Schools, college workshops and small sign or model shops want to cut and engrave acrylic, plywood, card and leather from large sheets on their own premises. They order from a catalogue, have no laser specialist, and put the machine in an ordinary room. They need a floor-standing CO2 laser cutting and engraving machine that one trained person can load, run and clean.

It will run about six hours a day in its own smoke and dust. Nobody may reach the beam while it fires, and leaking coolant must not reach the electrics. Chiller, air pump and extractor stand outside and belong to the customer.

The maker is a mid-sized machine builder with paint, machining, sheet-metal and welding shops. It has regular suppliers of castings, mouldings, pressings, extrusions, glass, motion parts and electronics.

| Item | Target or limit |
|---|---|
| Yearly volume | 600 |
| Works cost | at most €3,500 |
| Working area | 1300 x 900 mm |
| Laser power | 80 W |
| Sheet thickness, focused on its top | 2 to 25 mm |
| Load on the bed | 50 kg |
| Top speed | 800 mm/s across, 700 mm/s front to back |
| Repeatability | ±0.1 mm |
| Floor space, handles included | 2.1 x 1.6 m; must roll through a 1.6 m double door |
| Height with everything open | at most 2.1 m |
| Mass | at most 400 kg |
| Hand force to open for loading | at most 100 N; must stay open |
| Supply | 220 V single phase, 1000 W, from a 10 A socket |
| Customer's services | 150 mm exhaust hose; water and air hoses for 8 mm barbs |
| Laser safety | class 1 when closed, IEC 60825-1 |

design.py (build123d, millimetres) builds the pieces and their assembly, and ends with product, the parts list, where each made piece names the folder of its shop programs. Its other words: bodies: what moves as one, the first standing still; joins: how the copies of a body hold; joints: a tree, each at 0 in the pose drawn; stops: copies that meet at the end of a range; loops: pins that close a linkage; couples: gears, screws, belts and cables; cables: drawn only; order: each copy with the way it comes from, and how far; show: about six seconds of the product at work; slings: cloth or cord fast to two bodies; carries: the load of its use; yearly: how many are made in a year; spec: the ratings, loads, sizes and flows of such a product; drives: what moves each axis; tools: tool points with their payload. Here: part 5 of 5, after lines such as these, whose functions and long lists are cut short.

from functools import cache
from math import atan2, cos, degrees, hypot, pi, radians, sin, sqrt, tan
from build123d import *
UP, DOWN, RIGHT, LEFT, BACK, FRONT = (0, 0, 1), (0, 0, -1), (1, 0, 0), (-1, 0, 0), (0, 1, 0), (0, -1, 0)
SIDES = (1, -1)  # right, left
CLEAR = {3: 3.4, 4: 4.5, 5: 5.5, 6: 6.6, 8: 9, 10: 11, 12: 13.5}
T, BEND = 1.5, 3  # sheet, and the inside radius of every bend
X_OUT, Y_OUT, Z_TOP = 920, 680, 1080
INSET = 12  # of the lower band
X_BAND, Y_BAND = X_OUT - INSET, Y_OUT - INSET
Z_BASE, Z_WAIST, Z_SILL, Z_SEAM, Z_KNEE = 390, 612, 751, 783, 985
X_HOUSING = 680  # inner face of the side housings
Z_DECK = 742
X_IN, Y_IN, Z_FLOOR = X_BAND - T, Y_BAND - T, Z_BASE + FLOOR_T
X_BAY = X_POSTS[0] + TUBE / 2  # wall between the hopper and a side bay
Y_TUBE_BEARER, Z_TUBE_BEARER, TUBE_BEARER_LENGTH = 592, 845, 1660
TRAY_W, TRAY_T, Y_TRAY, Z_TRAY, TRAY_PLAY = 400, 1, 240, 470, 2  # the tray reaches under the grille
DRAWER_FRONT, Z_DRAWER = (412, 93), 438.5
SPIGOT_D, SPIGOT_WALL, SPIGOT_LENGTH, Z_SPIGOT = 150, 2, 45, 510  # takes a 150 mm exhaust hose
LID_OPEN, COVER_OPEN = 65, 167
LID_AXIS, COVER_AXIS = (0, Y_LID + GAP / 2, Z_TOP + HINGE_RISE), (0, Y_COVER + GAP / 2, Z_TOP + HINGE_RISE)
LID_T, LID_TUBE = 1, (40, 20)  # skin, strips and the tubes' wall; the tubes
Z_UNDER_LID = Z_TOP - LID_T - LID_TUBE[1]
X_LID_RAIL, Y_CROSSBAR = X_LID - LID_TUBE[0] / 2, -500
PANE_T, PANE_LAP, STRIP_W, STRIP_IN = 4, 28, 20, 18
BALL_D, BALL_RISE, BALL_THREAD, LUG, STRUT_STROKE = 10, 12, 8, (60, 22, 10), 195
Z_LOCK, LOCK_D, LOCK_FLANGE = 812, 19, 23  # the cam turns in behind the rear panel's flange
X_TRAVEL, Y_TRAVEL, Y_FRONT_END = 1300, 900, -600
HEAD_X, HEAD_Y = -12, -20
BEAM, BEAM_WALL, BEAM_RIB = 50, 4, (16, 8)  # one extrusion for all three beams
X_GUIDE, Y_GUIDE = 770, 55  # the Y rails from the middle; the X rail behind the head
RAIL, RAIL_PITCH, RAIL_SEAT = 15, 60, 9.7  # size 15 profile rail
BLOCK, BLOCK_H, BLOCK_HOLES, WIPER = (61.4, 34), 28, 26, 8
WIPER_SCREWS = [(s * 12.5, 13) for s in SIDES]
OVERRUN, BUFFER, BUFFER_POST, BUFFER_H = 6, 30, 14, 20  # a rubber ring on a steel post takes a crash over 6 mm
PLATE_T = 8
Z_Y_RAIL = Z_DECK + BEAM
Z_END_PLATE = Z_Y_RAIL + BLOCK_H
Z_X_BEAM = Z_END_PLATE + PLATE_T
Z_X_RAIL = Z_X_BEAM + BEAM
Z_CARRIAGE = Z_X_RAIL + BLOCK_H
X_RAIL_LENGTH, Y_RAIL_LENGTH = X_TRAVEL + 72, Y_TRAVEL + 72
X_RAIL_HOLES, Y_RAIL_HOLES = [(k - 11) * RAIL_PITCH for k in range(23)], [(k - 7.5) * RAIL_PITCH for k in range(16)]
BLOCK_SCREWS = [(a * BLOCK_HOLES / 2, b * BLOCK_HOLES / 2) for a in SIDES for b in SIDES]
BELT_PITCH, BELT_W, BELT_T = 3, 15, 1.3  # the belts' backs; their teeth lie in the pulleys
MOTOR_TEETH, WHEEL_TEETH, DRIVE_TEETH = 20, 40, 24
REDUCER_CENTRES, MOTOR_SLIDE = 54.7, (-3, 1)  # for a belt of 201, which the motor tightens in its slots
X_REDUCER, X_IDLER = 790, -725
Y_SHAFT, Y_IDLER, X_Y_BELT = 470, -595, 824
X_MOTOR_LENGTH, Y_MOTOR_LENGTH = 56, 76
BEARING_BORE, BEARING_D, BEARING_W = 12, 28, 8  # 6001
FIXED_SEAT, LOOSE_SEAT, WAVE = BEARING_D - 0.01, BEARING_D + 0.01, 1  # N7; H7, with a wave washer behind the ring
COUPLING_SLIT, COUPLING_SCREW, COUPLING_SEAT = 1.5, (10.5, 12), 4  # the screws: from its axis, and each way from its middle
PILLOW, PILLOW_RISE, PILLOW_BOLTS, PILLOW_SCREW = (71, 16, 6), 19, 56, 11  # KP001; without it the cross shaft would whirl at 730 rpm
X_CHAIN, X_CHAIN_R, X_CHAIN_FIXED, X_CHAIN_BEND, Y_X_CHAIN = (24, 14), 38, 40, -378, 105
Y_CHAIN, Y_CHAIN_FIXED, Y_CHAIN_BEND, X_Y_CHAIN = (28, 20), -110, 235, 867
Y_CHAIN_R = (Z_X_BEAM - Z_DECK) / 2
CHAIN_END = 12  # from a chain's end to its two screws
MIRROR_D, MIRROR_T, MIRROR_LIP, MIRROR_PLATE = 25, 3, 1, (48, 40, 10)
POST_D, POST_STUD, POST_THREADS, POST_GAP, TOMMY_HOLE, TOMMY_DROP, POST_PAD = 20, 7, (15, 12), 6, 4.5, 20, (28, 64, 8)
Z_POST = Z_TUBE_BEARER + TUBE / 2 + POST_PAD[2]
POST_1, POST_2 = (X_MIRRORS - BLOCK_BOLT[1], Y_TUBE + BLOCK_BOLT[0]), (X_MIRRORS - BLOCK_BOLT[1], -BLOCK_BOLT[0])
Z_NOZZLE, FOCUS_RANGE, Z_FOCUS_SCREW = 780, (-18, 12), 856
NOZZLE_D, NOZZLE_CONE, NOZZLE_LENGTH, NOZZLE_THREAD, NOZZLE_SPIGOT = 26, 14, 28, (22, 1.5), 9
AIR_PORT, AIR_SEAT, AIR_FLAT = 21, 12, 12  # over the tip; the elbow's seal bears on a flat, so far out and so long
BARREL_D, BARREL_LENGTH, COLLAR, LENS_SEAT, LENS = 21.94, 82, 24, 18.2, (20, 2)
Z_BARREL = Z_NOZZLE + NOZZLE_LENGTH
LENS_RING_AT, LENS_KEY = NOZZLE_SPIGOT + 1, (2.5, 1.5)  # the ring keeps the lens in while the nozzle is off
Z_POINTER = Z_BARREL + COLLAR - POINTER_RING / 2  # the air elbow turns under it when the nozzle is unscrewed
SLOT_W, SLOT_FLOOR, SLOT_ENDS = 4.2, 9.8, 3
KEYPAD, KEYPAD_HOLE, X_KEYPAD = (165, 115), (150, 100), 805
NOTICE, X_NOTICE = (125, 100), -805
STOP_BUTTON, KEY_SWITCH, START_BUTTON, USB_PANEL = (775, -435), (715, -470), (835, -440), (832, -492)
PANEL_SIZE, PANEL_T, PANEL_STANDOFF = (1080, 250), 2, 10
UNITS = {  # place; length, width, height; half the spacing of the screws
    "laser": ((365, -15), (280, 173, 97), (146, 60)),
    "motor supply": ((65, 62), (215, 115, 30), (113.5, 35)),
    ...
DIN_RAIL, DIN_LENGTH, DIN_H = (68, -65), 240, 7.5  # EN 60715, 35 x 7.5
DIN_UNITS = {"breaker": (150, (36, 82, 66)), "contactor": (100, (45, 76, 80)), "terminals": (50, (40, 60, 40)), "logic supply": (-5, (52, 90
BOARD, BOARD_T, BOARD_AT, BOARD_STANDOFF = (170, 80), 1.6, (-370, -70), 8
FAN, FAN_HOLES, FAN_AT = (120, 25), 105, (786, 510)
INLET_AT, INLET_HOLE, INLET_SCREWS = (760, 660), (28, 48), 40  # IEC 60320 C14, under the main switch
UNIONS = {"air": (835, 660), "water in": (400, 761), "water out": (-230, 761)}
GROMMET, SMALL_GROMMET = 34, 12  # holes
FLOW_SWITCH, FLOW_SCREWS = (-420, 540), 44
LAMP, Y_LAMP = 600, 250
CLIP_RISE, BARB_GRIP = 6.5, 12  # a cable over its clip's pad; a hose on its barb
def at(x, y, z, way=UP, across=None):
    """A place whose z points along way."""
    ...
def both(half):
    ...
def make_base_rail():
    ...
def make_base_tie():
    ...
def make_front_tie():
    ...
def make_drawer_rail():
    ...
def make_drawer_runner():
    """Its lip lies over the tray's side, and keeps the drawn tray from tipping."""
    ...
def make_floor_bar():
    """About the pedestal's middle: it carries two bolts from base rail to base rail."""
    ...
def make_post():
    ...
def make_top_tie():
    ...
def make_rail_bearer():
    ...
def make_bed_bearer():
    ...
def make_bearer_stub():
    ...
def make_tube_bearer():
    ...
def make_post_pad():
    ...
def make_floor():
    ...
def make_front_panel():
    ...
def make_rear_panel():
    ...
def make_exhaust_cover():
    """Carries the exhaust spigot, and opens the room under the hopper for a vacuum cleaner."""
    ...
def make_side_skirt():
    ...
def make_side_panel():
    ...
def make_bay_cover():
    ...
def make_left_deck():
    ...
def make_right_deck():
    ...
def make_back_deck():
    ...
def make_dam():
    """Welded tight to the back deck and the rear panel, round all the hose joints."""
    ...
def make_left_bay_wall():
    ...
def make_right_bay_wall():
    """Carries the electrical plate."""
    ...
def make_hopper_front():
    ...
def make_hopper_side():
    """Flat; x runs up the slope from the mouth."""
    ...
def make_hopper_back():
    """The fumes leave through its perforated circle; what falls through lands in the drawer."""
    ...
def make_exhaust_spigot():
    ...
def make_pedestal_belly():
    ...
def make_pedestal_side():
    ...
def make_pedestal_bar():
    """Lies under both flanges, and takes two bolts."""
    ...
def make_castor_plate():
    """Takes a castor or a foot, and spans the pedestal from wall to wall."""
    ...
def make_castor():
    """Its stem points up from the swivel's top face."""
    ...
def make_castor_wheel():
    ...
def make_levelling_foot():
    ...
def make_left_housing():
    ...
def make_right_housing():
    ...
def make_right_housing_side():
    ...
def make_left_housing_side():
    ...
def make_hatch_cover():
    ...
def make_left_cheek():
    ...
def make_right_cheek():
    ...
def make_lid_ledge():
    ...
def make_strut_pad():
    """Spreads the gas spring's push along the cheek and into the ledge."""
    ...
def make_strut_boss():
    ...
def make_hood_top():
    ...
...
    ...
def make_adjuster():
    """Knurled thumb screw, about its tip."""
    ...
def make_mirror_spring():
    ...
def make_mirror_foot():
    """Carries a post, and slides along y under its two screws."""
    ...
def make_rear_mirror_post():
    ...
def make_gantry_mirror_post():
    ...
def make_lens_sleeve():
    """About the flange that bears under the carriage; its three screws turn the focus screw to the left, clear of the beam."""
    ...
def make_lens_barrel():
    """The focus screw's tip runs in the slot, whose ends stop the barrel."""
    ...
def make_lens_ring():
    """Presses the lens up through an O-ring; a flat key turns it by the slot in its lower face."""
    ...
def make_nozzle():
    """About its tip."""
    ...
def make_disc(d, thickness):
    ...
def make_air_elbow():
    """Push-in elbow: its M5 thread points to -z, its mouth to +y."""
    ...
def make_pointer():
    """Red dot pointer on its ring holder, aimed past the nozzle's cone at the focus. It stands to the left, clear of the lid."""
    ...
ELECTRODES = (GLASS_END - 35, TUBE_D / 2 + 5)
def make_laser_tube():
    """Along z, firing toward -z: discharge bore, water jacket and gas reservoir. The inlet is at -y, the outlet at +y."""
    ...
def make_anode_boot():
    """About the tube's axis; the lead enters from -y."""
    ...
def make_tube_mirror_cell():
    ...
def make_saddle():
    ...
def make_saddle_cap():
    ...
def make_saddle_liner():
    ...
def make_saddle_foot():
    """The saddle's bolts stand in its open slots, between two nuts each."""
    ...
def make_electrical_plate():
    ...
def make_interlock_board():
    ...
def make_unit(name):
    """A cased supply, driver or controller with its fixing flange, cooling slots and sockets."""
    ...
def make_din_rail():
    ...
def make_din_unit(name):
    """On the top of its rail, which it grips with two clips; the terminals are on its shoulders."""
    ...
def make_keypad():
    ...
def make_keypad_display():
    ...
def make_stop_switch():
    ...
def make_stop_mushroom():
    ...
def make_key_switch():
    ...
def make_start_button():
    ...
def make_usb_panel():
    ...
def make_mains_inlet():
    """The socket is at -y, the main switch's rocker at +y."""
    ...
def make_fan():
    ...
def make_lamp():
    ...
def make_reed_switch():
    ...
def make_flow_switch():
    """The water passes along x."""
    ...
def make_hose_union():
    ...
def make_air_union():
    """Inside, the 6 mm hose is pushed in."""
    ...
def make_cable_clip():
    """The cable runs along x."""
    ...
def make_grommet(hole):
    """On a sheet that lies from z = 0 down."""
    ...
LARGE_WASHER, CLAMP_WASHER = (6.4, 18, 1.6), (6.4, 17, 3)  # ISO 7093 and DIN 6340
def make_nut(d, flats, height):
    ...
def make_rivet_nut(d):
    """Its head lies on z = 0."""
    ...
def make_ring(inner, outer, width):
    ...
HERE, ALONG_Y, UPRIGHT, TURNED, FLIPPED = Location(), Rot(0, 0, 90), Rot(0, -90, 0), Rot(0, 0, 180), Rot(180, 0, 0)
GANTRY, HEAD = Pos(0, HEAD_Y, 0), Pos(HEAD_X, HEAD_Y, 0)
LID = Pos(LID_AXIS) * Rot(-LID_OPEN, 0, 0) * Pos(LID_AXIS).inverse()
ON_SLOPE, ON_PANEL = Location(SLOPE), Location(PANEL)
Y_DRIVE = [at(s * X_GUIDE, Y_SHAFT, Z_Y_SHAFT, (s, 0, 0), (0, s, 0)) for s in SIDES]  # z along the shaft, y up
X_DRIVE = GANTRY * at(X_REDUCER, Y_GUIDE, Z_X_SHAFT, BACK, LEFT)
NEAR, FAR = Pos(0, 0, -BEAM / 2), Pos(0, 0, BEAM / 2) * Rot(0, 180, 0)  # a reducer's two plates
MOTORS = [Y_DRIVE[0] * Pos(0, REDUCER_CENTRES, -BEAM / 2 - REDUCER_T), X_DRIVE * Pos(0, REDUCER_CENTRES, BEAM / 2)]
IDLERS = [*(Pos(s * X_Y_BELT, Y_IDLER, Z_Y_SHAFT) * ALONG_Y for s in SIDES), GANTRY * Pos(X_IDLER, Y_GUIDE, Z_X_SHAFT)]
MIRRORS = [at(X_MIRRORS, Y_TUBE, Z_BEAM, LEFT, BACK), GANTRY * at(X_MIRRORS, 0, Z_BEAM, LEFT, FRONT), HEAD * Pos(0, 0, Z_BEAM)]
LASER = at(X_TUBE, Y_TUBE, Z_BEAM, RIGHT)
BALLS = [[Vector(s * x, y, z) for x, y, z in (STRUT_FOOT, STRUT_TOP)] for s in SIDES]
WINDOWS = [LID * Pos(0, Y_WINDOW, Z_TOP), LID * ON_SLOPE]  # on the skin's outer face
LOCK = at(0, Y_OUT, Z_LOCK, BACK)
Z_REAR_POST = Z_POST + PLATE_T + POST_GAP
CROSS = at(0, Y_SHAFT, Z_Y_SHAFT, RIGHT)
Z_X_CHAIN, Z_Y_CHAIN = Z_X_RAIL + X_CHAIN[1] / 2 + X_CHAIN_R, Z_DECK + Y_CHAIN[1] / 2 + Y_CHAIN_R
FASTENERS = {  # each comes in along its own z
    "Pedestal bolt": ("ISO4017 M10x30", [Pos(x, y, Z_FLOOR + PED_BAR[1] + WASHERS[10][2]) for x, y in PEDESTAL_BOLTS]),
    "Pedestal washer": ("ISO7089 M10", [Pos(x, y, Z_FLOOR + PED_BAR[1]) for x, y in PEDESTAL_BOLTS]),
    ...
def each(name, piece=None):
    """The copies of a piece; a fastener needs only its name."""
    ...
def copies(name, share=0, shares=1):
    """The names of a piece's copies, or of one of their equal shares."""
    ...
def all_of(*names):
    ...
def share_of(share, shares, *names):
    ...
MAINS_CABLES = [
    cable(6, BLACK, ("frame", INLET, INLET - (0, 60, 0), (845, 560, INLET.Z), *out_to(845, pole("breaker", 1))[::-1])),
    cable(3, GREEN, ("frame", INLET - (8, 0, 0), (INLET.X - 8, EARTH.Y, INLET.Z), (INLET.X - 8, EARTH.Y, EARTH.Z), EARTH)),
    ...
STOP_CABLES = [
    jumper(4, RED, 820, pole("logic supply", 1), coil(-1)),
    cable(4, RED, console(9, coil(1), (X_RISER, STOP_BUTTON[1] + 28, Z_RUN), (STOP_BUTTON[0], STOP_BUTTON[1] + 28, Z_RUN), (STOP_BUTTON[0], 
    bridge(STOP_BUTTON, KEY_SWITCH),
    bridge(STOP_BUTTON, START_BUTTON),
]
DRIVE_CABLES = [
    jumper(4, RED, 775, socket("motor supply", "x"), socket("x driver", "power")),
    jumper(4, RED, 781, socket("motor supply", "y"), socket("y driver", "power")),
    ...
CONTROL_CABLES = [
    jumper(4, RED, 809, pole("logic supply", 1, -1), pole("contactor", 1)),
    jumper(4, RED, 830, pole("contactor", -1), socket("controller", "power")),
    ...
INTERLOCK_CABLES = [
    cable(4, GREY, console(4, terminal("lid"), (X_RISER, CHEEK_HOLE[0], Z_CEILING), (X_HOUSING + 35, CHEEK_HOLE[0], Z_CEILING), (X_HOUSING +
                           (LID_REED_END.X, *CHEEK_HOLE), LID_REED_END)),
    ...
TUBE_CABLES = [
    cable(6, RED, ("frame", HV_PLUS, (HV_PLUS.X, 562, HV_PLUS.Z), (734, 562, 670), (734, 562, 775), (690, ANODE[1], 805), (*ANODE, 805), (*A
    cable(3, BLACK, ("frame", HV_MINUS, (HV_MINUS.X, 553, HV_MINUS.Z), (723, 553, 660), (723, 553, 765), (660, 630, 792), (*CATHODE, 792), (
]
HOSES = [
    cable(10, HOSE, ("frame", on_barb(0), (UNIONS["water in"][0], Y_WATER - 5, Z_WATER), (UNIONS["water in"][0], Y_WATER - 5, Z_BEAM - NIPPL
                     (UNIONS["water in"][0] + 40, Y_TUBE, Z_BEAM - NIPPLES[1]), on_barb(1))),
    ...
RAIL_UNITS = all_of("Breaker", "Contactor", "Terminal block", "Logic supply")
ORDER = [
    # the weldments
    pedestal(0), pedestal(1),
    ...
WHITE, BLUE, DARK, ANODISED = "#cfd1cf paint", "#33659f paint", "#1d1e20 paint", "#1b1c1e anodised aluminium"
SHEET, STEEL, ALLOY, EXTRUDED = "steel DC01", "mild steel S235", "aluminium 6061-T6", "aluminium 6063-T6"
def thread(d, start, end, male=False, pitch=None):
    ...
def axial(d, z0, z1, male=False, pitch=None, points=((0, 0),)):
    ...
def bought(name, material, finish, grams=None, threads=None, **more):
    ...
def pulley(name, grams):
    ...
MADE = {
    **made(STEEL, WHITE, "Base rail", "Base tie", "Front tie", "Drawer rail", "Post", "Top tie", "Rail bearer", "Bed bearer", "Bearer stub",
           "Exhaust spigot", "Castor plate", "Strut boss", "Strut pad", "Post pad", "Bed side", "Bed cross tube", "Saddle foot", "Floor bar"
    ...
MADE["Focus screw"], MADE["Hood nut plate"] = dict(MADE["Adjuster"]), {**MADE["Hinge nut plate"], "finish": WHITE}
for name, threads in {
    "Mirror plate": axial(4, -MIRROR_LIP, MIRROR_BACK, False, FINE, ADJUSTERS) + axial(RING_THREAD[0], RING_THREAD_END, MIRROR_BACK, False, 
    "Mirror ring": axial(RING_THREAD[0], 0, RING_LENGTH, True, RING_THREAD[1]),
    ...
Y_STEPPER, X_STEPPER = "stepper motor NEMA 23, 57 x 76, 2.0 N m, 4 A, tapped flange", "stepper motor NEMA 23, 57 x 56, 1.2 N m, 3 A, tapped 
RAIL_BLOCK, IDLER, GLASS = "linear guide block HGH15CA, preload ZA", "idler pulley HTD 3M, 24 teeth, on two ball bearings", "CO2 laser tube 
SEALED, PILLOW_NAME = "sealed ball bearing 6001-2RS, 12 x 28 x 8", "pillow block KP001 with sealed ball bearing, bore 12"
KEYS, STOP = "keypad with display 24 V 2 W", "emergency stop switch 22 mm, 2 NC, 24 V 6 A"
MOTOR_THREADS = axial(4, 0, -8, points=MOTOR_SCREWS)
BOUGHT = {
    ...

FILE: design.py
    "Rating plate": bought("self-adhesive rating plate 100 x 36", "PVC", "#2a2a33 plastic", 3),
    "Notice plate": bought("self-adhesive instruction plate 125 x 100", "PVC", "#b9b4b6 plastic", 10),
    "Warning sign": bought("self-adhesive laser warning sign 180 x 44", "PVC", "#d9b013 plastic", 6),
    "Y rail": bought(f"linear guide rail HGR15 x {Y_RAIL_LENGTH}", "hardened shaft steel", "steel", 1410),
    "X rail": bought(f"linear guide rail HGR15 x {X_RAIL_LENGTH}", "hardened shaft steel", "steel", 1990),
    "Rail block": bought(RAIL_BLOCK, "bearing steel 100Cr6", "steel", 170, axial(4, BLOCK_H, BLOCK_H - 6, points=BLOCK_SCREWS)
                         + [thread(3, (s * (BLOCK[0] / 2 - WIPER), y, z), (s * (BLOCK[0] / 2 - WIPER - 6), y, z)) for s in SIDES for y, z in WIPER_SCREWS]),
    "Block wiper": bought("end seal for a size 15 guide block", "acetal (POM)", "#b5352f plastic", 5),
    "Buffer": bought("rubber buffer ring 30 x 14 x 20, 70 Shore A", "rubber", "black rubber", 13),
    "Buffer post": bought("steel spacer 14 x 6.6 x 20", STEEL, "zinc steel", 19),
    "Buffer washer": bought("large washer ISO 7093 M6, 18 x 1.6", STEEL, "zinc steel", 2.8),
    "Bearing inner": bought(SEALED, "bearing steel 100Cr6", "steel", 7),
    "Bearing outer": bought(SEALED, "bearing steel 100Cr6", "steel", 15),
    "Wave washer": bought("wave washer 21 x 27.5 for a 28 bearing, 3 high when free", "spring steel", "blackened steel", 0.6),
    "Pillow block": bought(PILLOW_NAME, "zinc", "zinc steel", 45),
    "Pillow insert": bought(PILLOW_NAME, "bearing steel 100Cr6", "steel", 25, [thread(4, (BEARING_BORE / 2, 0, PILLOW_SCREW), (11, 0, PILLOW_SCREW))]),
    "Y motor": bought(Y_STEPPER, "electrical steel M400-50A", "black paint", 780, MOTOR_THREADS),
    "Y rotor": bought(Y_STEPPER, "steel C45", "steel", 320),
    "X motor": bought(X_STEPPER, "electrical steel M400-50A", "black paint", 500, MOTOR_THREADS),
    "X rotor": bought(X_STEPPER, "steel C45", "steel", 200),
    "Motor pulley": pulley("Motor pulley", 14),
    "Y wheel": pulley("Y wheel", 58),
    "X wheel": pulley("X wheel", 60),
    "Y pulley": pulley("Y pulley", 21),
    "X pulley": {**pulley("X pulley", 19), "finish": "brass"},
    "Coupling": bought("beam coupling 30 x 36 with clamp hubs, bores 12", ALLOY, "aluminium", 50,
                       [thread(4, (COUPLING_SCREW[0], -COUPLING_SLIT / 2, z), (COUPLING_SCREW[0], -10, z)) for z in both(COUPLING_SCREW[1])]),
    "Reducer belt": bought("timing belt HTD 201-3M-15", "rubber CR", "black rubber", 8),
    "Y belt": bought("open timing belt HTD 3M x 15, steel cord, 2199 long", "TPU", "#d9d6c8 plastic", 70),
    "X belt": bought("open timing belt HTD 3M x 15, steel cord, 3100 long", "TPU", "#d9d6c8 plastic", 100),
    "Idler": bought(IDLER, ALLOY, "aluminium", 18),
    "Idler hub": bought(IDLER, "bearing steel 100Cr6", "steel", 10),
    "Y chain": bought("cable chain 17 x 25, R43", "PA6", "black plastic", 190, flexible=True),
    "X chain": bought("cable chain 11 x 21, R38", "PA6", "black plastic", 170, flexible=True),
    "Home switch": bought("inductive proximity switch 18 x 18, NPN, 24 V 10 mA", "ABS", "#4d9be0 plastic", 25),
    "Mirror": bought("molybdenum laser mirror 25 x 3", "stainless steel 304", "chrome", 15),
    "Lens": bought("zinc selenide lens 20 x 2, focus 50.8", "glass", "#e8a820 plastic", 3),
    "Air elbow": bought("push-in elbow M5, for 6 mm hose", "brass C360", "nickel", 7, axial(5, 0, -4, True)),
    "Pointer": bought("red dot pointer 5 V 25 mA on a ring holder", ALLOY, ANODISED, 16, [thread(4, (0, -NOZZLE_D / 2, 0), (0, -NOZZLE_D / 2 - 4, 0))]),
    "Laser tube": bought(GLASS, "glass", "clear", 2500),
    "Tube mirror cell": bought(GLASS, "stainless steel 304", "stainless steel", 150),
    "Saddle liner": bought("self-adhesive rubber strip 20 x 2", "rubber", "black rubber", 12),
    "Anode boot": bought("silicone insulating boot, 40 kV", "silicone", "red rubber", 5),
    "Laser supply": bought("laser power supply 220 V 500 W, 18 kV 30 mA, with fan", ALLOY, "black paint", 3200),
    "Motor supply": bought("switching power supply 220 V to 36 V 9.7 A", ALLOY, "aluminium", 760),
    "Stepper driver": bought("stepper driver 36 V 4.2 A", ALLOY, "black paint", 280),
    "Controller": bought("laser motion controller 24 V 10 W, with door and water inputs", STEEL, "dark grey paint", 520),
    "Mains filter": bought("mains filter 250 V 10 A", STEEL, "nickel", 160),
    "DIN rail": bought("DIN rail 35 x 7.5, 240 long", STEEL, "zinc steel", 80),
    "Breaker": bought("circuit breaker 2-pole C10, 250 V", "PA6 V0", "white plastic", 210),
    "Contactor": bought("contactor 3-pole 250 V 12 A, coil 24 V 3 W, with auxiliary contact", "PA6 V0", "grey plastic", 420),
    "Terminal block": bought("distribution terminal block 250 V 32 A", "PA6 V0", "grey plastic", 90),
    "Logic supply": bought("DIN rail power supply 220 V to 24 V 2.5 A", "PC V0", "dark grey plastic", 190),
    "Keypad": bought(KEYS, "ABS", "#a9adb3 plastic", 280),
    "Keypad display": bought(KEYS, "glass", "#4a4f60 plastic", 20),
    "Stop switch": bought(STOP, "zinc", "chrome", 55, axial(22, 0, -14, True, 1)),
    "Stop mushroom": bought(STOP, "PC", "#d5303c plastic", 10),
    "Key switch": bought("key switch 22 mm, 24 V 6 A", "zinc", "chrome", 60, axial(22, 0, -14, True, 1)),
    "Start button": bought("push button switch 22 mm, 1 NO, 24 V 6 A", "zinc", "chrome", 45, axial(22, 0, -14, True, 1)),
    "Switch nut": bought("panel nut M22 x 1", "brass C360", "nickel", 5, axial(22, 0, 3, False, 1)),
    "USB panel": bought("panel socket, 2 x USB", "ABS", "black plastic", 25),
    "Mains inlet": bought("mains inlet socket IEC 60320 C14 with 2-pole main switch, 250 V 10 A", "PA6 V0", "black plastic", 30),
    "Fan": bought("fan 120 x 25, 24 V 3 W", "PBT-GF30 V0", "black plastic", 150),
    "Lamp": bought("LED work lamp 600 long, 24 V 8 W", "PC", "white plastic", 140),
    "Reed switch": bought("safety reed switch, 2 NO contacts, 24 V 0.5 A, screw fixing", "ABS", "white plastic", 5),
    "Flow switch": bought("water flow switch 24 V 0.5 A, 2 L/min, 8 mm barbs", "PP", "black plastic", 45),
    "Hose union": bought("bulkhead hose union M12 x 1, 8 mm barbs", "brass C360", "nickel", 22, axial(12, 0, -10, True, 1)),
    "Air union": bought("bulkhead union M12 x 1, 8 mm barb to 6 mm push-in", "brass C360", "nickel", 24, axial(12, 0, -10, True, 1)),
    "Hose clip": bought("spring hose clip 10", "spring steel", "zinc steel", 1),
    "Cable clip": bought("self-adhesive cable clip 20 x 20", "PA6", "white plastic", 1),
    "Union nut": bought("lock nut M12 x 1", "brass C360", "nickel", 4, axial(12, 0, 4, False, 1)),
    "Grommet": bought(f"rubber grommet for a {GROMMET} hole", "rubber", "black rubber", 3),
    "Small grommet": bought(f"rubber grommet for a {SMALL_GROMMET} hole", "rubber", "black rubber", 1),
    **{name: {"bought": standard} for name, (standard, _) in FASTENERS.items()},
}


def joined(how, first, second):
    """Pairs of copies; the shorter list is spread evenly over the longer."""
    first, second = (copies(side) if isinstance(side, str) else side for side in (first, second))
    count = max(len(first), len(second))
    return [[first[k * len(first) // count], second[k * len(second) // count], how] for k in range(count)]


def welds(*pairs):
    return [join for first, second in pairs for join in joined("weld", first, second)]


INNER_RAILS, OUTER_RAILS, BAY_WALLS = copies("Base rail")[::2], copies("Base rail")[1::2], all_of("Right bay wall", "Left bay wall")
DECKS, HOUSINGS, CHEEKS, WALLS = (all_of(f"Right {name}", f"Left {name}") for name in ("deck", "housing", "cheek", "housing side"))
JOINS = [
    # MIG; sheet is stitched, and the outside seams are ground
    *welds(("Floor", "Base rail"), (INNER_RAILS, ["Base tie-1"]), (INNER_RAILS, ["Base tie-2"]), (INNER_RAILS, "Front tie"), ("Front tie", "Drawer rail"), (["Base tie-1"], "Drawer rail"),
           ("Base rail", "Post"), (["Top tie-1"], copies("Post")[::2]), (["Top tie-2"], copies("Post")[1::2]), (["Top tie-1"], "Rail bearer"), (["Top tie-2"], "Rail bearer"),
           ("Bed bearer", copies("Post", 0, 4) + copies("Post", 2, 4)), ("Bed bearer", "Weld nut"), (BAY_WALLS, INNER_RAILS), (BAY_WALLS, "Bed bearer"),
           ("Hopper front", "Bed bearer"), ("Hopper side", "Bed bearer"), ("Hopper side", "Hopper front"), ("Hopper side", "Hopper back"),
           (DECKS, "Rail bearer"), (DECKS, "Back deck"), (DECKS, "Bearer stub"), ("Bearer stub", "Tube bearer"), ("Tube bearer", all_of("Post pad", "Saddle foot")), ("Side panel", DECKS),
           ("Side skirt", OUTER_RAILS), ("Side skirt", "Side panel"), ("Side skirt", "Front panel"), ("Side skirt", "Rear panel"),
           ("Side panel", "Front panel"), ("Side panel", "Rear panel"), ("Floor", "Front panel"), ("Floor", "Rear panel"), ("Exhaust cover", "Exhaust spigot"),
           ("Drawer rail", "Drawer runner"), (INNER_RAILS, "Floor bar"), (OUTER_RAILS, "Floor bar"), ("Back deck", "Rear panel"), ("Back deck", "Dam"), ("Rear panel", "Dam")),
    *welds(("Pedestal belly", "Pedestal side"), ("Pedestal belly", "Castor plate"), *((copies("Pedestal side")[k::2], "Pedestal bar") for k in (0, 1))),
    *welds((HOUSINGS, WALLS), (HOUSINGS, CHEEKS), (CHEEKS, "Lid ledge"), (CHEEKS, "Strut pad"), ("Lid ledge", "Strut pad"), ("Strut pad", "Strut boss"),
           (HOUSINGS + CHEEKS, "Hood top"), ("Hood top", "Partition"), (WALLS, "Partition"), ("Hood top", "Hood nut plate"), (all_of("Lid hinge bar", "Tube cover"), "Hinge nut plate")),
    *welds(("Lid skin", all_of("Lid top rail", "Lid slope rail", "Lid lip rail", "Lid hinge bar", "Lid handle bar", "Lid crossbar")),
           ("Lid hinge bar", "Lid top rail"), ("Lid crossbar", "Lid top rail"), ("Lid handle bar", "Lid lip rail"), ("Lid top rail", "Strut lug"), ("Lid skin", "Strut lug")),
    *welds((["Bed cross tube-1"], "Bed side"), (["Bed cross tube-2"], "Bed side"), ("Bed cross tube", "Comb"), ("Drawer tray", "Drawer front")),
    *(join for pair in (("Side skirt", "Skirt clinch nut"), ("Side panel", "Bay clinch nut"), ("Side panel", "Seam clinch nut"), (WALLS, "Hatch clinch nut"), ("Rear panel", "Exhaust clinch nut"),
                        ("Sill", "Sill peg"), ("Sill", "Latch stud"), ("Hood top", "Lamp stud"),
                        ("Right bay wall", "Panel standoff"), ("Electrical plate", "Board standoff"), ("Electrical plate", "Plate clinch nut"),
                        (all_of("Right bay wall", "Right bay wall", "Electrical plate", "Partition", "Tube cover"), "Earth stud"),
                        ("Back deck", all_of("Flow switch stud", "Pillow clinch nut")), ("Right cheek", "Lid reed standoff"), ("Right housing", "Cover reed standoff"),
                        (all_of("Y shaft", "X shaft"), "Bearing inner"), ("Head block", "Head dowel"), (all_of("Y beam", "X beam"), "Reducer dowel")) for join in joined("press", *pair)),
    *joined("press", all_of("Y motor plate", "Y outer plate", "X motor plate"), [f"Bearing outer-{k}" for k in (1, 4, 6)]),  # the other three slide in their seats
    *joined("crimp", ["Top tie-2"], "Bracket rivet nut"), *joined("clamp", "Coupling", "Y shaft"), *joined("clamp", "Coupling", "Cross shaft"),
    *joined("clamp", ["Gas spring-1", "Gas spring rod-1", "Gas spring-2", "Gas spring rod-2"], "Socket clip"),
    *joined("snap", "DIN rail", RAIL_UNITS), *joined("snap", "Right housing", "Keypad"), *joined("snap", "Drawer front", "Drawer pull"),
    *joined("glue", all_of("Front panel", "Left housing", "X beam"), all_of("Rating plate", "Notice plate", "Warning sign")),
    *joined("glue", ["Lid top rail-1", "Tube cover-1", "Drawer tray-1", "Sill-1"], "Magnet"), *joined("glue", copies("Lid ledge") + 2 * ["Rear panel-1"], "Pad"),
    *joined("glue", all_of("Right housing", "Hood top", "Hood top", "Back deck"), "Cable clip"),
    *joined("glue", "Laser tube", all_of("Tube mirror cell", "Saddle liner", "Anode boot")), *joined("clamp", "Saddle cap", "Saddle liner"),
    *joined("rests", "Blade", ["Comb-1"]), *joined("rests", "Blade", ["Comb-2"]), *joined("rests", "Sill", "Front panel"),
]

BLOCK_PARTS = ("Rail block", "Block wiper", "Wiper screw", "Block screw")
BUFFER_PARTS = ("Buffer", "Buffer post", "Buffer washer", "Buffer screw")
MOUNT = ("Mirror plate", "Mirror", "Mirror ring", "Adjuster", "Adjuster nut", "Mirror spring", "Spring screw")
IDLER_PARTS = ("Idler bracket", "Idler fork", "Idler hub", "Idler axle", "Idler nut", "Tension screw", "Tension nut", "Fork nut", "Draw nut")
DRIVE_RATIO = 360 / (DRIVE_TEETH * BELT_PITCH)  # degrees of a reducer's shaft for each mm
X_RANGE = [x - HEAD_X for x in both(X_TRAVEL / 2 + OVERRUN)]  # from buffer to buffer
Y_RANGE = [Y_FRONT_END + y - HEAD_Y for y in (-OVERRUN, Y_TRAVEL + OVERRUN)]


def joint(name, kind, on, moves, point, axis, **more):
    return {"name": name, "type": kind, "on": on, "moves": moves, "at": list(point), "axis": list(axis), **more}


def spinner(name, on, place, axis):
    return joint(name, "hinge", on, name, place.position, axis)


def belted(follows, drive, first, second, belt, **more):
    return {"follows": follows, "drive": drive, "between": [first, second], "belt": belt, **more}


if __name__ == "__main__":
    assembly = Compound(children=[
        HERE * make_floor(),  # Floor-1
        *each("Base rail", make_base_rail()),  # Base rail
        *each("Base tie", make_base_tie()),  # Base tie
        *each("Front tie", make_front_tie()),  # Front tie
        *each("Drawer rail", make_drawer_rail()),  # Drawer rail
        *each("Drawer runner", make_drawer_runner()),  # Drawer runner
        *each("Floor bar", make_floor_bar()),  # Floor bar
        *each("Post", make_post()),  # Post
        *each("Top tie", make_top_tie()),  # Top tie
        *each("Rail bearer", make_rail_bearer()),  # Rail bearer
        *each("Bed bearer", make_bed_bearer()),  # Bed bearer
        *each("Bearer stub", make_bearer_stub()),  # Bearer stub
        Pos(0, Y_TUBE_BEARER, Z_TUBE_BEARER) * make_tube_bearer(),  # Tube bearer-1
        Pos(*POST_1, Z_POST - POST_PAD[2]) * make_post_pad(),  # Post pad-1
        *each("Bracket rivet nut", make_rivet_nut(5)),  # Bracket rivet nut
        HERE * make_front_panel(),  # Front panel-1
        HERE * make_rear_panel(),  # Rear panel-1
        *each("Side skirt", make_side_skirt()),  # Side skirt
        *each("Side panel", make_side_panel()),  # Side panel
        *each("Bay cover", make_bay_cover()),  # Bay cover
        HERE * make_left_deck(),  # Left deck-1
        HERE * make_right_deck(),  # Right deck-1
        HERE * make_back_deck(),  # Back deck-1
        HERE * make_dam(),  # Dam-1
        Pos(-X_BAY - T, 0, 0) * make_left_bay_wall(),  # Left bay wall-1
        Pos(X_BAY, 0, 0) * make_right_bay_wall(),  # Right bay wall-1
        HERE * make_hopper_front(),  # Hopper front-1
        *each("Hopper side", make_hopper_side()),  # Hopper side
        HERE * make_hopper_back(),  # Hopper back-1
        at(0, Y_BAND, Z_SPIGOT, BACK) * make_exhaust_cover(),  # Exhaust cover-1
        at(0, Y_BAND + T, Z_SPIGOT, BACK) * make_exhaust_spigot(),  # Exhaust spigot-1
        at(-X_BAND + 52, -Y_BAND, Z_WAIST - INSET - 24, FRONT) * make_label(100, 36),  # Rating plate-1
        *each("Pedestal belly", make_pedestal_belly()),  # Pedestal belly
        *each("Pedestal side", make_pedestal_side()),  # Pedestal side
        *each("Pedestal bar", make_pedestal_bar()),  # Pedestal bar
        *each("Castor plate", make_castor_plate()),  # Castor plate
        *each("Castor", make_castor()),  # Castor
        *each("Castor wheel", make_castor_wheel()),  # Castor wheel
        *each("Levelling foot", make_levelling_foot()),  # Levelling foot
        *each("Weld nut", make_nut(10, 17, 8)),  # Weld nut
        HERE * make_left_housing(),  # Left housing-1
        HERE * make_right_housing(),  # Right housing-1
        HERE * make_left_housing_side(),  # Left housing side-1
        HERE * make_right_housing_side(),  # Right housing side-1
        *each("Hatch cover", make_hatch_cover()),  # Hatch cover
        Pos(-X_HOUSING - T, 0, 0) * make_left_cheek(),  # Left cheek-1
        Pos(X_HOUSING, 0, 0) * make_right_cheek(),  # Right cheek-1
        *each("Lid ledge", make_lid_ledge()),  # Lid ledge
        *each("Strut pad", make_strut_pad()),  # Strut pad
        *each("Strut boss", make_strut_boss()),  # Strut boss
        HERE * make_hood_top(),  # Hood top-1
        HERE * make_partition(),  # Partition-1
        ON_SLOPE * Pos(X_NOTICE, 0, 0) * make_label(*NOTICE),  # Notice plate-1
        HERE * make_tube_cover(),  # Tube cover-1
        LOCK * make_lock(),  # Lock-1
        LOCK * make_lock_plug(),  # Lock plug-1
        LOCK * at(0, 0, -T, DOWN) * make_nut(LOCK_D, 22, 3),  # Lock nut-1
        LOCK * make_lock_cam(),  # Lock cam-1
        LID * make_lid_skin(),  # Lid skin-1
        *each("Lid top rail", make_lid_top_rail()),  # Lid top rail
        *each("Lid slope rail", make_lid_slope_rail()),  # Lid slope rail
        *each("Lid lip rail", make_lid_lip_rail()),  # Lid lip rail
        LID * Pos(0, Y_LID_BAR, Z_UNDER_LID + LID_TUBE[1] / 2) * make_lid_hinge_bar(),  # Lid hinge bar-1
        LID * at(0, LID_T + LID_TUBE[1] / 2 - Y_OUT, Z_HANDLE_BAR, FRONT) * make_lid_handle_bar(),  # Lid handle bar-1
        LID * Pos(0, Y_CROSSBAR, Z_UNDER_LID + LID_TUBE[1] / 2) * make_lid_crossbar(),  # Lid crossbar-1
        *each("Strut lug", make_strut_lug()),  # Strut lug
        WINDOWS[0] * Pos(0, 0, -LID_T - PANE_T) * make_main_pane(),  # Main pane-1
        WINDOWS[1] * Pos(0, 0, -LID_T - PANE_T) * make_front_pane(),  # Front pane-1
        *each("Window strip", make_window_strip()),  # Window strip
        *each("Window end strip", make_window_end_strip()),  # Window end strip
        *each("Handle", make_handle()),  # Handle
        *each("Hinge", make_hinge()),  # Hinge
        *each("Hinge flap", make_hinge_flap()),  # Hinge flap
        *each("Hinge spacer", make_hinge_spacer()),  # Hinge spacer
        *each("Hinge nut plate", make_hinge_nut_plate()),  # Hinge nut plate
        *each("Hood nut plate", make_hinge_nut_plate()),  # Hood nut plate
        *each("Ball stud", make_ball_stud()),  # Ball stud
        *each("Gas spring", make_gas_spring()),  # Gas spring
        *each("Gas spring rod", make_gas_spring_rod()),  # Gas spring rod
        *each("Socket clip", make_socket_clip()),  # Socket clip
        HERE * make_sill(),  # Sill-1
        *each("Sill latch", make_sill_latch()),  # Sill latch
        HERE * make_drawer_tray(),  # Drawer tray-1
        at(0, -Y_BAND, Z_DRAWER, FRONT) * make_drawer_front(),  # Drawer front-1
        at(0, -Y_BAND - T, Z_DRAWER, FRONT) * make_drawer_pull(),  # Drawer pull-1
        *each("Bed side", make_bed_side()),  # Bed side
        *each("Bed cross tube", make_bed_cross_tube()),  # Bed cross tube
        *each("Comb", make_comb()),  # Comb
        *each("Blade", make_blade()),  # Blade
        *each("Y beam", make_y_beam()),  # Y beam
        *each("Y beam washer", make_ring(*CLAMP_WASHER)),  # Y beam washer
        *each("Y rail", make_rail(Y_RAIL_LENGTH, Y_RAIL_HOLES)),  # Y rail
        *each("Rail block", make_rail_block()),  # Rail block
        *each("Block wiper", make_block_wiper()),  # Block wiper
        *each("Buffer", make_ring(BUFFER_POST, BUFFER, BUFFER_H)),  # Buffer
        *each("Buffer post", make_ring(CLEAR[6], BUFFER_POST, BUFFER_H)),  # Buffer post
        *each("Buffer washer", make_ring(*LARGE_WASHER)),  # Buffer washer
        Y_DRIVE[0] * NEAR * make_y_motor_plate(),  # Y motor plate-1
        *each("Y bearing plate", make_y_bearing_plate()),  # Y bearing plate
        Y_DRIVE[1] * FAR * make_y_outer_plate(),  # Y outer plate-1
        *each("Y shaft", make_y_shaft()),  # Y shaft
        *each("Bearing inner", make_ring(BEARING_BORE, 17.1, BEARING_W)),  # Bearing inner
        *each("Bearing outer", make_ring(17.2, BEARING_D, BEARING_W)),  # Bearing outer
        *each("Wave washer", make_ring(21, BEARING_D - 0.5, WAVE)),  # Wave washer
        MOTORS[0] * make_motor(Y_MOTOR_LENGTH),  # Y motor-1
        MOTORS[0] * make_rotor(Y_MOTOR_LENGTH),  # Y rotor-1
        *each("Motor pulley", make_pulley("Motor pulley")),  # Motor pulley
        *each("Y wheel", make_pulley("Y wheel")),  # Y wheel
        *each("Y pulley", make_pulley("Y pulley")),  # Y pulley
        *each("Reducer belt", make_belt(REDUCER_CENTRES, WHEEL_TEETH, MOTOR_TEETH)),  # Reducer belt
        *each("Coupling", make_coupling()),  # Coupling
        CROSS * make_cross_shaft(),  # Cross shaft-1
        CROSS * make_pillow_block(),  # Pillow block-1
        CROSS * make_pillow_insert(),  # Pillow insert-1
        Pos(0, Y_SHAFT, Z_DECK) * ALONG_Y * make_riser(),  # Riser-1
        *each("Y belt", make_belt(Y_SHAFT - Y_IDLER, DRIVE_TEETH, DRIVE_TEETH)),  # Y belt
        *each("Idler bracket", make_idler_bracket()),  # Idler bracket
        *each("Idler fork", make_idler_fork()),  # Idler fork
        *each("Idler", make_idler()),  # Idler
        *each("Idler hub", make_idler_hub()),  # Idler hub
        *each("Home switch", make_sensor()),  # Home switch
        Pos(X_Y_CHAIN, Y_CHAIN_BEND, Z_Y_CHAIN) * Rot(0, 0, -90) * make_chain(Y_CHAIN, Y_CHAIN_R, Y_CHAIN_BEND - Y_CHAIN_FIXED, Y_CHAIN_BEND - HEAD_Y - Y_GUIDE),  # Y chain-1
        GANTRY * Pos(X_GUIDE, Y_GUIDE, Z_END_PLATE) * make_right_end_plate(),  # Right end plate-1
        GANTRY * Pos(-X_GUIDE, Y_GUIDE, Z_END_PLATE) * make_left_end_plate(),  # Left end plate-1
        *each("Belt block", make_belt_block()),  # Belt block
        *each("Belt clamp", make_belt_clamp()),  # Belt clamp
        GANTRY * Pos(0, Y_GUIDE, Z_X_BEAM) * make_x_beam(),  # X beam-1
        GANTRY * Pos(0, Y_GUIDE, Z_X_RAIL) * make_rail(X_RAIL_LENGTH, X_RAIL_HOLES),  # X rail-1
        GANTRY * at(15, Y_GUIDE - BEAM / 2, Z_X_BEAM + BEAM / 2, FRONT) * make_label(180, 44),  # Warning sign-1
        X_DRIVE * FAR * make_x_motor_plate(),  # X motor plate-1
        X_DRIVE * NEAR * make_x_bearing_plate(),  # X bearing plate-1
        X_DRIVE * make_x_shaft(),  # X shaft-1
        MOTORS[1] * ALONG_Y * make_motor(X_MOTOR_LENGTH),  # X motor-1
        MOTORS[1] * make_rotor(X_MOTOR_LENGTH),  # X rotor-1
        *each("X wheel", make_pulley("X wheel")),  # X wheel
        *each("X pulley", make_pulley("X pulley")),  # X pulley
        X_DRIVE * make_belt(X_REDUCER - X_IDLER, DRIVE_TEETH, DRIVE_TEETH),  # X belt-1
        GANTRY * Pos(0, Y_GUIDE + BEAM / 2, Z_X_RAIL) * make_chain_tray(),  # Chain tray-1
        GANTRY * Pos(X_CHAIN_BEND, Y_X_CHAIN, Z_X_CHAIN) * make_chain(X_CHAIN, X_CHAIN_R, X_CHAIN_FIXED - X_CHAIN_BEND, HEAD_X + CHAIN_END - X_CHAIN_BEND),  # X chain-1

        HEAD * Pos(0, 0, Z_CARRIAGE) * make_carriage(),  # Carriage-1
        HEAD * Pos(0, 0, Z_CARRIAGE + PLATE_T) * make_chain_bracket(),  # Chain bracket-1
        MIRRORS[2] * make_head_block(),  # Head block-1
        HEAD * Pos(0, 0, Z_CARRIAGE) * make_lens_sleeve(),  # Lens sleeve-1
        HEAD * at(-SLOT_FLOOR, 0, Z_FOCUS_SCREW, LEFT) * make_adjuster(),  # Focus screw-1
        HEAD * Pos(0, 0, Z_BARREL) * TURNED * make_lens_barrel(),  # Lens barrel-1
        HEAD * Pos(0, 0, Z_BARREL + LENS_SEAT - LENS[1]) * make_disc(*LENS),  # Lens-1
        HEAD * Pos(0, 0, Z_BARREL + LENS_RING_AT) * make_lens_ring(),  # Lens ring-1
        HEAD * Pos(0, 0, Z_NOZZLE) * make_nozzle(),  # Nozzle-1
        HEAD * at(AIR_SEAT, 0, Z_NOZZLE + AIR_PORT, RIGHT) * make_air_elbow(),  # Air elbow-1
        HEAD * Pos(0, 0, Z_POINTER) * make_pointer(),  # Pointer-1
        *each("Mirror foot", make_mirror_foot()),  # Mirror foot
        Pos(*POST_1, Z_REAR_POST) * make_rear_mirror_post(),  # Rear mirror post-1
        GANTRY * Pos(*POST_2, Z_X_BEAM + PLATE_T) * make_gantry_mirror_post(),  # Gantry mirror post-1
        *each("Corner block", make_corner_block()),  # Corner block
        *each("Mirror plate", make_mirror_plate()),  # Mirror plate
        *each("Mirror", make_disc(MIRROR_D, MIRROR_T)),  # Mirror
        *each("Mirror ring", make_mirror_ring()),  # Mirror ring
        *each("Adjuster", make_adjuster()),  # Adjuster
        *each("Mirror spring", make_mirror_spring()),  # Mirror spring
        LASER * make_laser_tube(),  # Laser tube-1
        LASER * Pos(0, 0, ELECTRODES[0]) * make_anode_boot(),  # Anode boot-1
        *each("Tube mirror cell", make_tube_mirror_cell()),  # Tube mirror cell
        *each("Saddle", make_saddle()),  # Saddle
        *each("Saddle cap", make_saddle_cap()),  # Saddle cap
        *each("Saddle liner", make_saddle_liner()),  # Saddle liner
        *each("Saddle foot", make_saddle_foot()),  # Saddle foot
        Pos(*FLOW_SWITCH, Z_DECK) * make_flow_switch(),  # Flow switch-1
        *each("Hose union", make_hose_union()),  # Hose union
        *each("Hose clip", make_ring(10, 11.4, BARB_GRIP / 2)),  # Hose clip
        at(UNIONS["air"][0], Y_OUT, UNIONS["air"][1], BACK) * make_air_union(),  # Air union-1
        *each("Union nut", make_nut(12, 17, 4)),  # Union nut
        ON_PANEL * make_electrical_plate(),  # Electrical plate-1
        ON_PANEL * Pos(*UNITS["laser"][0]) * make_unit("laser"),  # Laser supply-1
        ON_PANEL * Pos(*UNITS["motor supply"][0]) * make_unit("motor supply"),  # Motor supply-1
        *each("Stepper driver", make_unit("x driver")),  # Stepper driver
        ON_PANEL * Pos(*UNITS["controller"][0]) * make_unit("controller"),  # Controller-1
        ON_PANEL * Pos(*UNITS["filter"][0]) * make_unit("filter"),  # Mains filter-1
        ON_PANEL * Pos(*DIN_RAIL) * make_din_rail(),  # DIN rail-1
        ON_PANEL * Pos(DIN_UNITS["breaker"][0], DIN_RAIL[1], DIN_H) * make_din_unit("breaker"),  # Breaker-1
        ON_PANEL * Pos(DIN_UNITS["contactor"][0], DIN_RAIL[1], DIN_H) * make_din_unit("contactor"),  # Contactor-1
        ON_PANEL * Pos(DIN_UNITS["terminals"][0], DIN_RAIL[1], DIN_H) * make_din_unit("terminals"),  # Terminal block-1
        ON_PANEL * Pos(DIN_UNITS["logic supply"][0], DIN_RAIL[1], DIN_H) * make_din_unit("logic supply"),  # Logic supply-1
        ON_PANEL * Pos(*BOARD_AT, BOARD_STANDOFF - PANEL_T) * make_interlock_board(),  # Interlock board-1
        ON_SLOPE * Pos(X_KEYPAD, 0, 0) * make_keypad(),  # Keypad-1
        ON_SLOPE * Pos(X_KEYPAD, 0, 0) * make_keypad_display(),  # Keypad display-1
        Pos(*STOP_BUTTON, Z_TOP) * make_stop_switch(),  # Stop switch-1
        Pos(*STOP_BUTTON, Z_TOP) * make_stop_mushroom(),  # Stop mushroom-1
        Pos(*KEY_SWITCH, Z_TOP) * make_key_switch(),  # Key switch-1
        Pos(*START_BUTTON, Z_TOP) * make_start_button(),  # Start button-1
        *each("Switch nut", make_nut(22, 25, 3)),  # Switch nut
        Pos(*USB_PANEL, Z_TOP) * make_usb_panel(),  # USB panel-1
        at(INLET_AT[0], Y_OUT, INLET_AT[1], BACK) * make_mains_inlet(),  # Mains inlet-1
        at(FAN_AT[0], Y_IN, FAN_AT[1], FRONT) * make_fan(),  # Fan-1
        at(0, Y_LAMP, Z_TOP - T, DOWN) * make_lamp(),  # Lamp-1
        *each("Reed switch", make_reed_switch()),  # Reed switch
        *each("Cable clip", make_cable_clip()),  # Cable clip
        *each("Grommet", make_grommet(GROMMET)),  # Grommet
        *each("Small grommet", make_grommet(SMALL_GROMMET)),  # Small grommet
        *each("Pedestal bolt"),  # Pedestal bolt
        *each("Pedestal washer"),  # Pedestal washer
        *each("Foot nut"),  # Foot nut
        *each("Bed stud"),  # Bed stud
        *each("Bed lock nut"),  # Bed lock nut
        *each("Bed nut"),  # Bed nut
        *each("Bed washer"),  # Bed washer
        *each("Bed clamp nut"),  # Bed clamp nut
        *each("Exhaust clinch nut"),  # Exhaust clinch nut
        *each("Exhaust screw"),  # Exhaust screw
        *each("Skirt clinch nut"),  # Skirt clinch nut
        *each("Bay clinch nut"),  # Bay clinch nut
        *each("Bay screw"),  # Bay screw
        *each("Hatch clinch nut"),  # Hatch clinch nut
        *each("Hatch screw"),  # Hatch screw
        *each("Seam clinch nut"),  # Seam clinch nut
        *each("Seam screw"),  # Seam screw
        *each("Window screw"),  # Window screw
        *each("Window nut"),  # Window nut
        *each("Hinge screw"),  # Hinge screw
        *each("Lid hinge screw"),  # Lid hinge screw
        *each("Handle screw"),  # Handle screw
        *each("Pad"),  # Pad
        *each("Magnet"),  # Magnet
        *each("Cam screw"),  # Cam screw
        *each("Sill peg"),  # Sill peg
        *each("Latch stud"),  # Latch stud
        *each("Latch nut"),  # Latch nut
        *each("Y beam screw"),  # Y beam screw
        *each("Buffer screw"),  # Buffer screw
        *each("X beam screw"),  # X beam screw
        *each("Y rail screw"),  # Y rail screw
        *each("X rail screw"),  # X rail screw
        *each("Block screw"),  # Block screw
        *each("Wiper screw"),  # Wiper screw
        *each("Y clamp screw"),  # Y clamp screw
        *each("X clamp screw"),  # X clamp screw
        *each("Reducer bolt"),  # Reducer bolt
        *each("Reducer nut"),  # Reducer nut
        *each("Reducer dowel"),  # Reducer dowel
        *each("Motor screw"),  # Motor screw
        *each("Motor set screw"),  # Motor set screw
        *each("Wheel set screw"),  # Wheel set screw
        *each("Pulley set screw"),  # Pulley set screw
        *each("Coupling screw"),  # Coupling screw
        *each("Pillow set screw"),  # Pillow set screw
        *each("Pillow clinch nut"),  # Pillow clinch nut
        *each("Pillow washer"),  # Pillow washer
        *each("Pillow bolt"),  # Pillow bolt
        *each("Idler axle"),  # Idler axle
        *each("Idler nut"),  # Idler nut
        *each("Tension screw"),  # Tension screw
        *each("Fork nut"),  # Fork nut
        *each("Tension nut"),  # Tension nut
        *each("Draw nut"),  # Draw nut
        *each("Y bracket screw"),  # Y bracket screw
        *each("X bracket screw"),  # X bracket screw
        *each("Tray screw"),  # Tray screw
        *each("Chain bracket screw"),  # Chain bracket screw
        *each("Chain screw"),  # Chain screw
        *each("Head chain screw"),  # Head chain screw
        *each("Chain nut"),  # Chain nut
        *each("Home target"),  # Home target
        *each("Target nut"),  # Target nut
        *each("Home switch screw"),  # Home switch screw
        *each("Foot washer"),  # Foot washer
        *each("Foot screw"),  # Foot screw
        *each("Rear post stud"),  # Rear post stud
        *each("Rear post nut"),  # Rear post nut
        *each("Post stud"),  # Post stud
        *each("Corner screw"),  # Corner screw
        *each("Adjuster nut"),  # Adjuster nut
        *each("Spring screw"),  # Spring screw
        *each("Head dowel"),  # Head dowel
        *each("Sleeve screw"),  # Sleeve screw
        *each("Lens O-ring"),  # Lens O-ring
        *each("Pointer set screw"),  # Pointer set screw
        *each("Saddle washer"),  # Saddle washer
        *each("Saddle bolt"),  # Saddle bolt
        *each("Saddle nut"),  # Saddle nut
        *each("Cap screw"),  # Cap screw
        *each("Panel standoff"),  # Panel standoff
        *each("Panel screw"),  # Panel screw
        *each("Plate clinch nut"),  # Plate clinch nut
        *each("Unit screw"),  # Unit screw
        *each("DIN rail screw"),  # DIN rail screw
        *each("Board standoff"),  # Board standoff
        *each("Board screw"),  # Board screw
        *each("Earth stud"),  # Earth stud
        *each("Earth washer"),  # Earth washer
        *each("Earth nut"),  # Earth nut
        *each("Fan screw"),  # Fan screw
        *each("Fan nut"),  # Fan nut
        *each("Inlet screw"),  # Inlet screw
        *each("Inlet nut"),  # Inlet nut
        *each("USB screw"),  # USB screw
        *each("USB nut"),  # USB nut
        *each("Lid reed standoff"),  # Lid reed standoff
        *each("Cover reed standoff"),  # Cover reed standoff
        *each("Reed screw"),  # Reed screw
        *each("Drawer reed screw"),  # Drawer reed screw
        *each("Flow switch stud"),  # Flow switch stud
        *each("Flow switch nut"),  # Flow switch nut
        *each("Lamp stud"),  # Lamp stud
        *each("Lamp nut"),  # Lamp nut
    ])

product = {
    "name": "CO2 laser cutter and engraver, 80 W, 1300 x 900",
    "yearly": 600,
    "pieces": {**MADE, **BOUGHT},
    "bodies": {
        "frame": ["Floor-1"],
        "gantry": all_of("Right end plate", "Left end plate", "Belt block", "Y clamp screw", "X beam", "X beam screw", "X rail", "X rail screw", "Warning sign",
                         "X motor plate", "X bearing plate", "X motor", "X belt", "Chain tray", "Tray screw", "X chain", "Gantry mirror post", "Post stud", "X bracket screw")
        + share_of(0, 3, *BLOCK_PARTS, "Belt clamp") + share_of(1, 3, *BLOCK_PARTS, "Belt clamp", *MOUNT)
        + share_of(2, 3, *BUFFER_PARTS, "Bearing outer", "Wave washer", "Reducer bolt", "Reducer nut", "Reducer dowel", *IDLER_PARTS) + copies("Chain screw")[2:] + share_of(0, 2, "Home target", "Target nut")
        + share_of(1, 2, "Motor screw", "Reducer belt", "Home switch", "Home switch screw", "Mirror foot", "Foot washer", "Foot screw", "Corner block", "Corner screw", "Chain nut"),
        "head": all_of("Carriage", "X clamp screw", "Chain bracket", "Chain bracket screw", "Head block", "Head dowel", "Lens sleeve", "Sleeve screw", "Focus screw", "Head chain screw")
        + share_of(2, 3, *BLOCK_PARTS, "Belt clamp", *MOUNT) + share_of(1, 2, "Home target", "Target nut"),
        "barrel": all_of("Lens barrel", "Lens", "Lens O-ring", "Lens ring", "Nozzle", "Air elbow", "Pointer", "Pointer set screw"),
        "y shaft": all_of("Y shaft", "Y wheel", "Y pulley", "Cross shaft", "Coupling", "Coupling screw", "Pillow insert", "Pillow set screw")
        + copies("Bearing inner")[:4] + copies("Pulley set screw")[:2] + ["Wheel set screw-1"],
        "x shaft": all_of("X shaft", "X wheel", "X pulley") + share_of(2, 3, "Bearing inner", "Pulley set screw") + ["Wheel set screw-2"],
        "y rotor": ["Y rotor-1", "Motor pulley-1", "Motor set screw-1"],
        "x rotor": ["X rotor-1", "Motor pulley-2", "Motor set screw-2"],
        "right idler": ["Idler-1"],
        "left idler": ["Idler-2"],
        "x idler": ["Idler-3"],
        "lid": all_of("Lid skin", "Lid top rail", "Lid slope rail", "Lid lip rail", "Lid hinge bar", "Lid handle bar", "Lid crossbar", "Strut lug", "Main pane", "Front pane",
                      "Window strip", "Window end strip", "Window screw", "Window nut", "Lid hinge screw", "Hinge spacer")
        + copies("Hinge flap", 0, 2) + copies("Hinge nut plate", 0, 2) + copies("Ball stud", 1, 2) + share_of(0, 3, "Handle", "Handle screw") + ["Magnet-1"],
        "right strut": ["Gas spring-1", "Socket clip-1"],
        "right rod": ["Gas spring rod-1", "Socket clip-2"],
        "left strut": ["Gas spring-2", "Socket clip-3"],
        "left rod": ["Gas spring rod-2", "Socket clip-4"],
        "tube cover": all_of("Tube cover", "Lock", "Lock nut") + copies("Hinge flap", 1, 2) + copies("Hinge nut plate", 1, 2) + copies("Hinge screw", 2, 3) + ["Magnet-2"]
        + share_of(4, 5, "Earth stud", "Earth washer", "Earth nut") + copies("Handle")[1:] + copies("Handle screw")[2:],
        "cam": all_of("Lock plug", "Lock cam", "Cam screw"),
        "drawer": all_of("Drawer tray", "Drawer front", "Drawer pull") + ["Magnet-3"],
    },
    "joins": JOINS,
    "joints": [
        joint("y", "slide", "frame", "gantry", (X_GUIDE, HEAD_Y + Y_GUIDE, Z_Y_RAIL + RAIL), BACK, range=Y_RANGE),
        joint("x", "slide", "gantry", "head", (HEAD_X, HEAD_Y + Y_GUIDE, Z_X_RAIL + RAIL), RIGHT, range=X_RANGE),
        joint("focus", "slide", "head", "barrel", (HEAD_X, HEAD_Y, Z_FOCUS_SCREW), UP, range=list(FOCUS_RANGE), holds_by=["Focus screw-1", "Lens barrel-1"]),
        spinner("y shaft", "frame", Y_DRIVE[0], RIGHT), spinner("y rotor", "frame", MOTORS[0], RIGHT),
        spinner("right idler", "frame", IDLERS[0], RIGHT), spinner("left idler", "frame", IDLERS[1], RIGHT),
        spinner("x shaft", "gantry", X_DRIVE, BACK), spinner("x rotor", "gantry", MOTORS[1], BACK), spinner("x idler", "gantry", IDLERS[2], BACK),
        joint("lid", "hinge", "frame", "lid", LID_AXIS, RIGHT, range=[0, LID_OPEN], holds_by=["Gas spring-1", "Gas spring rod-1"]),
        *(joint(f"{hand} strut", "ball", "frame", f"{hand} strut", foot, RIGHT, range=[-6, 6]) for hand, (foot, _) in zip(("right", "left"), BALLS)),
        *(joint(f"{hand} rod", "slide", f"{hand} strut", f"{hand} rod", foot, (top - foot).normalized(), range=[-STRUT_STROKE, 0]) for hand, (foot, top) in zip(("right", "left"), BALLS)),
        joint("tube cover", "hinge", "frame", "tube cover", COVER_AXIS, RIGHT, range=[0, COVER_OPEN], after={"lock": 90}),
        joint("lock", "hinge", "tube cover", "cam", LOCK.position, BACK, range=[0, 90], holds_by=["Lock-1", "Lock plug-1"]),
        joint("drawer", "slide", "frame", "drawer", (0, -Y_BAND, Z_DRAWER), FRONT, range=[0, Y_BAND + Y_TRAY - 100], comes_out=True),
    ],
    "stops": [
        *({"joint": "y", "at": end, "between": [wiper, buffer]} for end, wiper, buffer in zip(Y_RANGE, ("Block wiper-2", "Block wiper-1"), copies("Buffer", 0, 3))),
        *({"joint": "x", "at": end, "between": [wiper, buffer]} for end, wiper, buffer in zip(X_RANGE, ("Block wiper-6", "Block wiper-5"), copies("Buffer", 2, 3))),
        {"joint": "lid", "at": 0, "between": ["Gas spring rod-1", "Gas spring-1"]},
        {"joint": "lid", "at": LID_OPEN, "between": ["Lid top rail-1", "Pad-1"]},
        {"joint": "tube cover", "at": 0, "between": ["Tube cover-1", "Pad-3"]},
        {"joint": "drawer", "at": 0, "between": ["Drawer front-1", "Front panel-1"]},
        *({"joint": "focus", "at": end, "between": ["Lens barrel-1", "Focus screw-1"]} for end in FOCUS_RANGE),
    ],
    "loops": [{"between": [f"{hand} rod", "lid"], "type": "ball", "at": list(top), "axis": list(RIGHT)} for hand, (_, top) in zip(("right", "left"), BALLS)],
    "couples": [
        belted("y shaft", "y", "Y pulley-1", "Belt clamp-1", "Y belt-1", ratio=-DRIVE_RATIO),
        belted("y rotor", "y shaft", "Motor pulley-1", "Y wheel-1", "Reducer belt-1"),
        belted("right idler", "y shaft", "Idler-1", "Y pulley-1", "Y belt-1"),
        belted("left idler", "y shaft", "Idler-2", "Y pulley-2", "Y belt-2"),
        belted("x shaft", "x", "X pulley-1", "Belt clamp-3", "X belt-1", ratio=-DRIVE_RATIO),
        belted("x rotor", "x shaft", "Motor pulley-2", "X wheel-1", "Reducer belt-2"),
        belted("x idler", "x shaft", "Idler-3", "X pulley-1", "X belt-1"),
    ],
    # Force = motor torque x 2 x 0.9 / 11.46 mm. Rated: what is left at top speed, 0.65 and 0.38 N m; peak: the holding torque.
    "drives": [
        {"joint": "y", "by": ["Y motor-1", "Y rotor-1"], "rated": 100, "peak": 310, "speed": 833},
        {"joint": "x", "by": ["X motor-1", "X rotor-1"], "rated": 60, "peak": 185, "speed": 1000},
    ],
    "tools": [{"on": "Nozzle-1", "at": [HEAD_X, HEAD_Y, Z_NOZZLE], "payload_kg": 0}],
    "slings": [["Y chain-1", "frame", "gantry"], ["X chain-1", "gantry", "head"]],  # a cable chain is screwed to two bodies and rolls between them
    # The high-voltage lead and the cables of 3 mm are single cores; the others are sheathed, with two or more cores. Ring terminals and cable ties are left out
    # 220 V, 4.5 A: inlet with the main switch, breaker, filter, terminal block. From there the logic supply, and through the contactor's poles 1 (live) and 2 (neutral) the motor and laser supplies.
    # Earth goes to a stud of its own on the body; a second stud bonds plate, hood and tube cover. The bay covers are bonded through the masked seats of their screws.
    # 24 V, 2.5 A, logic supply: the contactor's coil, and through its third pole the controller (keypad, USB, both home switches) and the interlock board (fan, lamp, 5 V for the pointer).
    # Stop circuit: key switch and emergency stop lie in series with the coil; the start button bridges its holding contact.
    # A stop cuts motors, laser and controller, so the job is ended; after Start the controller homes both axes and waits.
    # 36 V, 9.7 A, motor supply: the X driver (3 A, 4 x 0.75 mm2 through the Y chain) and the Y driver (4 A, 4 x 0.75 mm2 through the partition). No brakes, no encoders.
    # 18 kV, 25 mA, laser supply, which strikes at 35 kV: red lead (silicone, 40 kV) to the tube's anode, black return from its cathode. The controller sends fire and power.
    # Interlocks: lid, sill, tube cover and drawer have two contacts each. The first ones and the flow switch lie in series with relay K1, which closes the laser supply's protection input.
    # The second ones lie in series on the controller's door input, and the flow switch's relay K2 on its water input: either stops the axes and the fire signal until Start on the keypad.
    "cables": [*MAINS_CABLES, *STOP_CABLES, *DRIVE_CABLES, *CONTROL_CABLES, *INTERLOCK_CABLES, *TUBE_CABLES, *HOSES],
    "order": [step for steps in ORDER for step in steps],
    "show": [
        {"move": {"x": -600, "y": -520}, "seconds": 1.2},
        {"move": {"x": 620}, "seconds": 1.4},
        {"move": {"y": 280}, "seconds": 1.1},
        {"move": {"lid": LID_OPEN}, "seconds": 1.2},
        {"light": True, "seconds": 0.3},
        {"move": {"x": -300, "y": -300}, "seconds": 1.2},
        {"move": {"x": 300}, "seconds": 0.8},
        {"move": {"x": 0, "y": 0}, "seconds": 0.6},
        {"move": {"lid": 0}, "seconds": 1.2},
    ],
    "carries": [{"on": copies("Blade"), "newtons": 500}],
    "spec": {"size": [2 * X_OUT, None, None], "grams": 300000, "volts": 220, "watts": 1000},
}
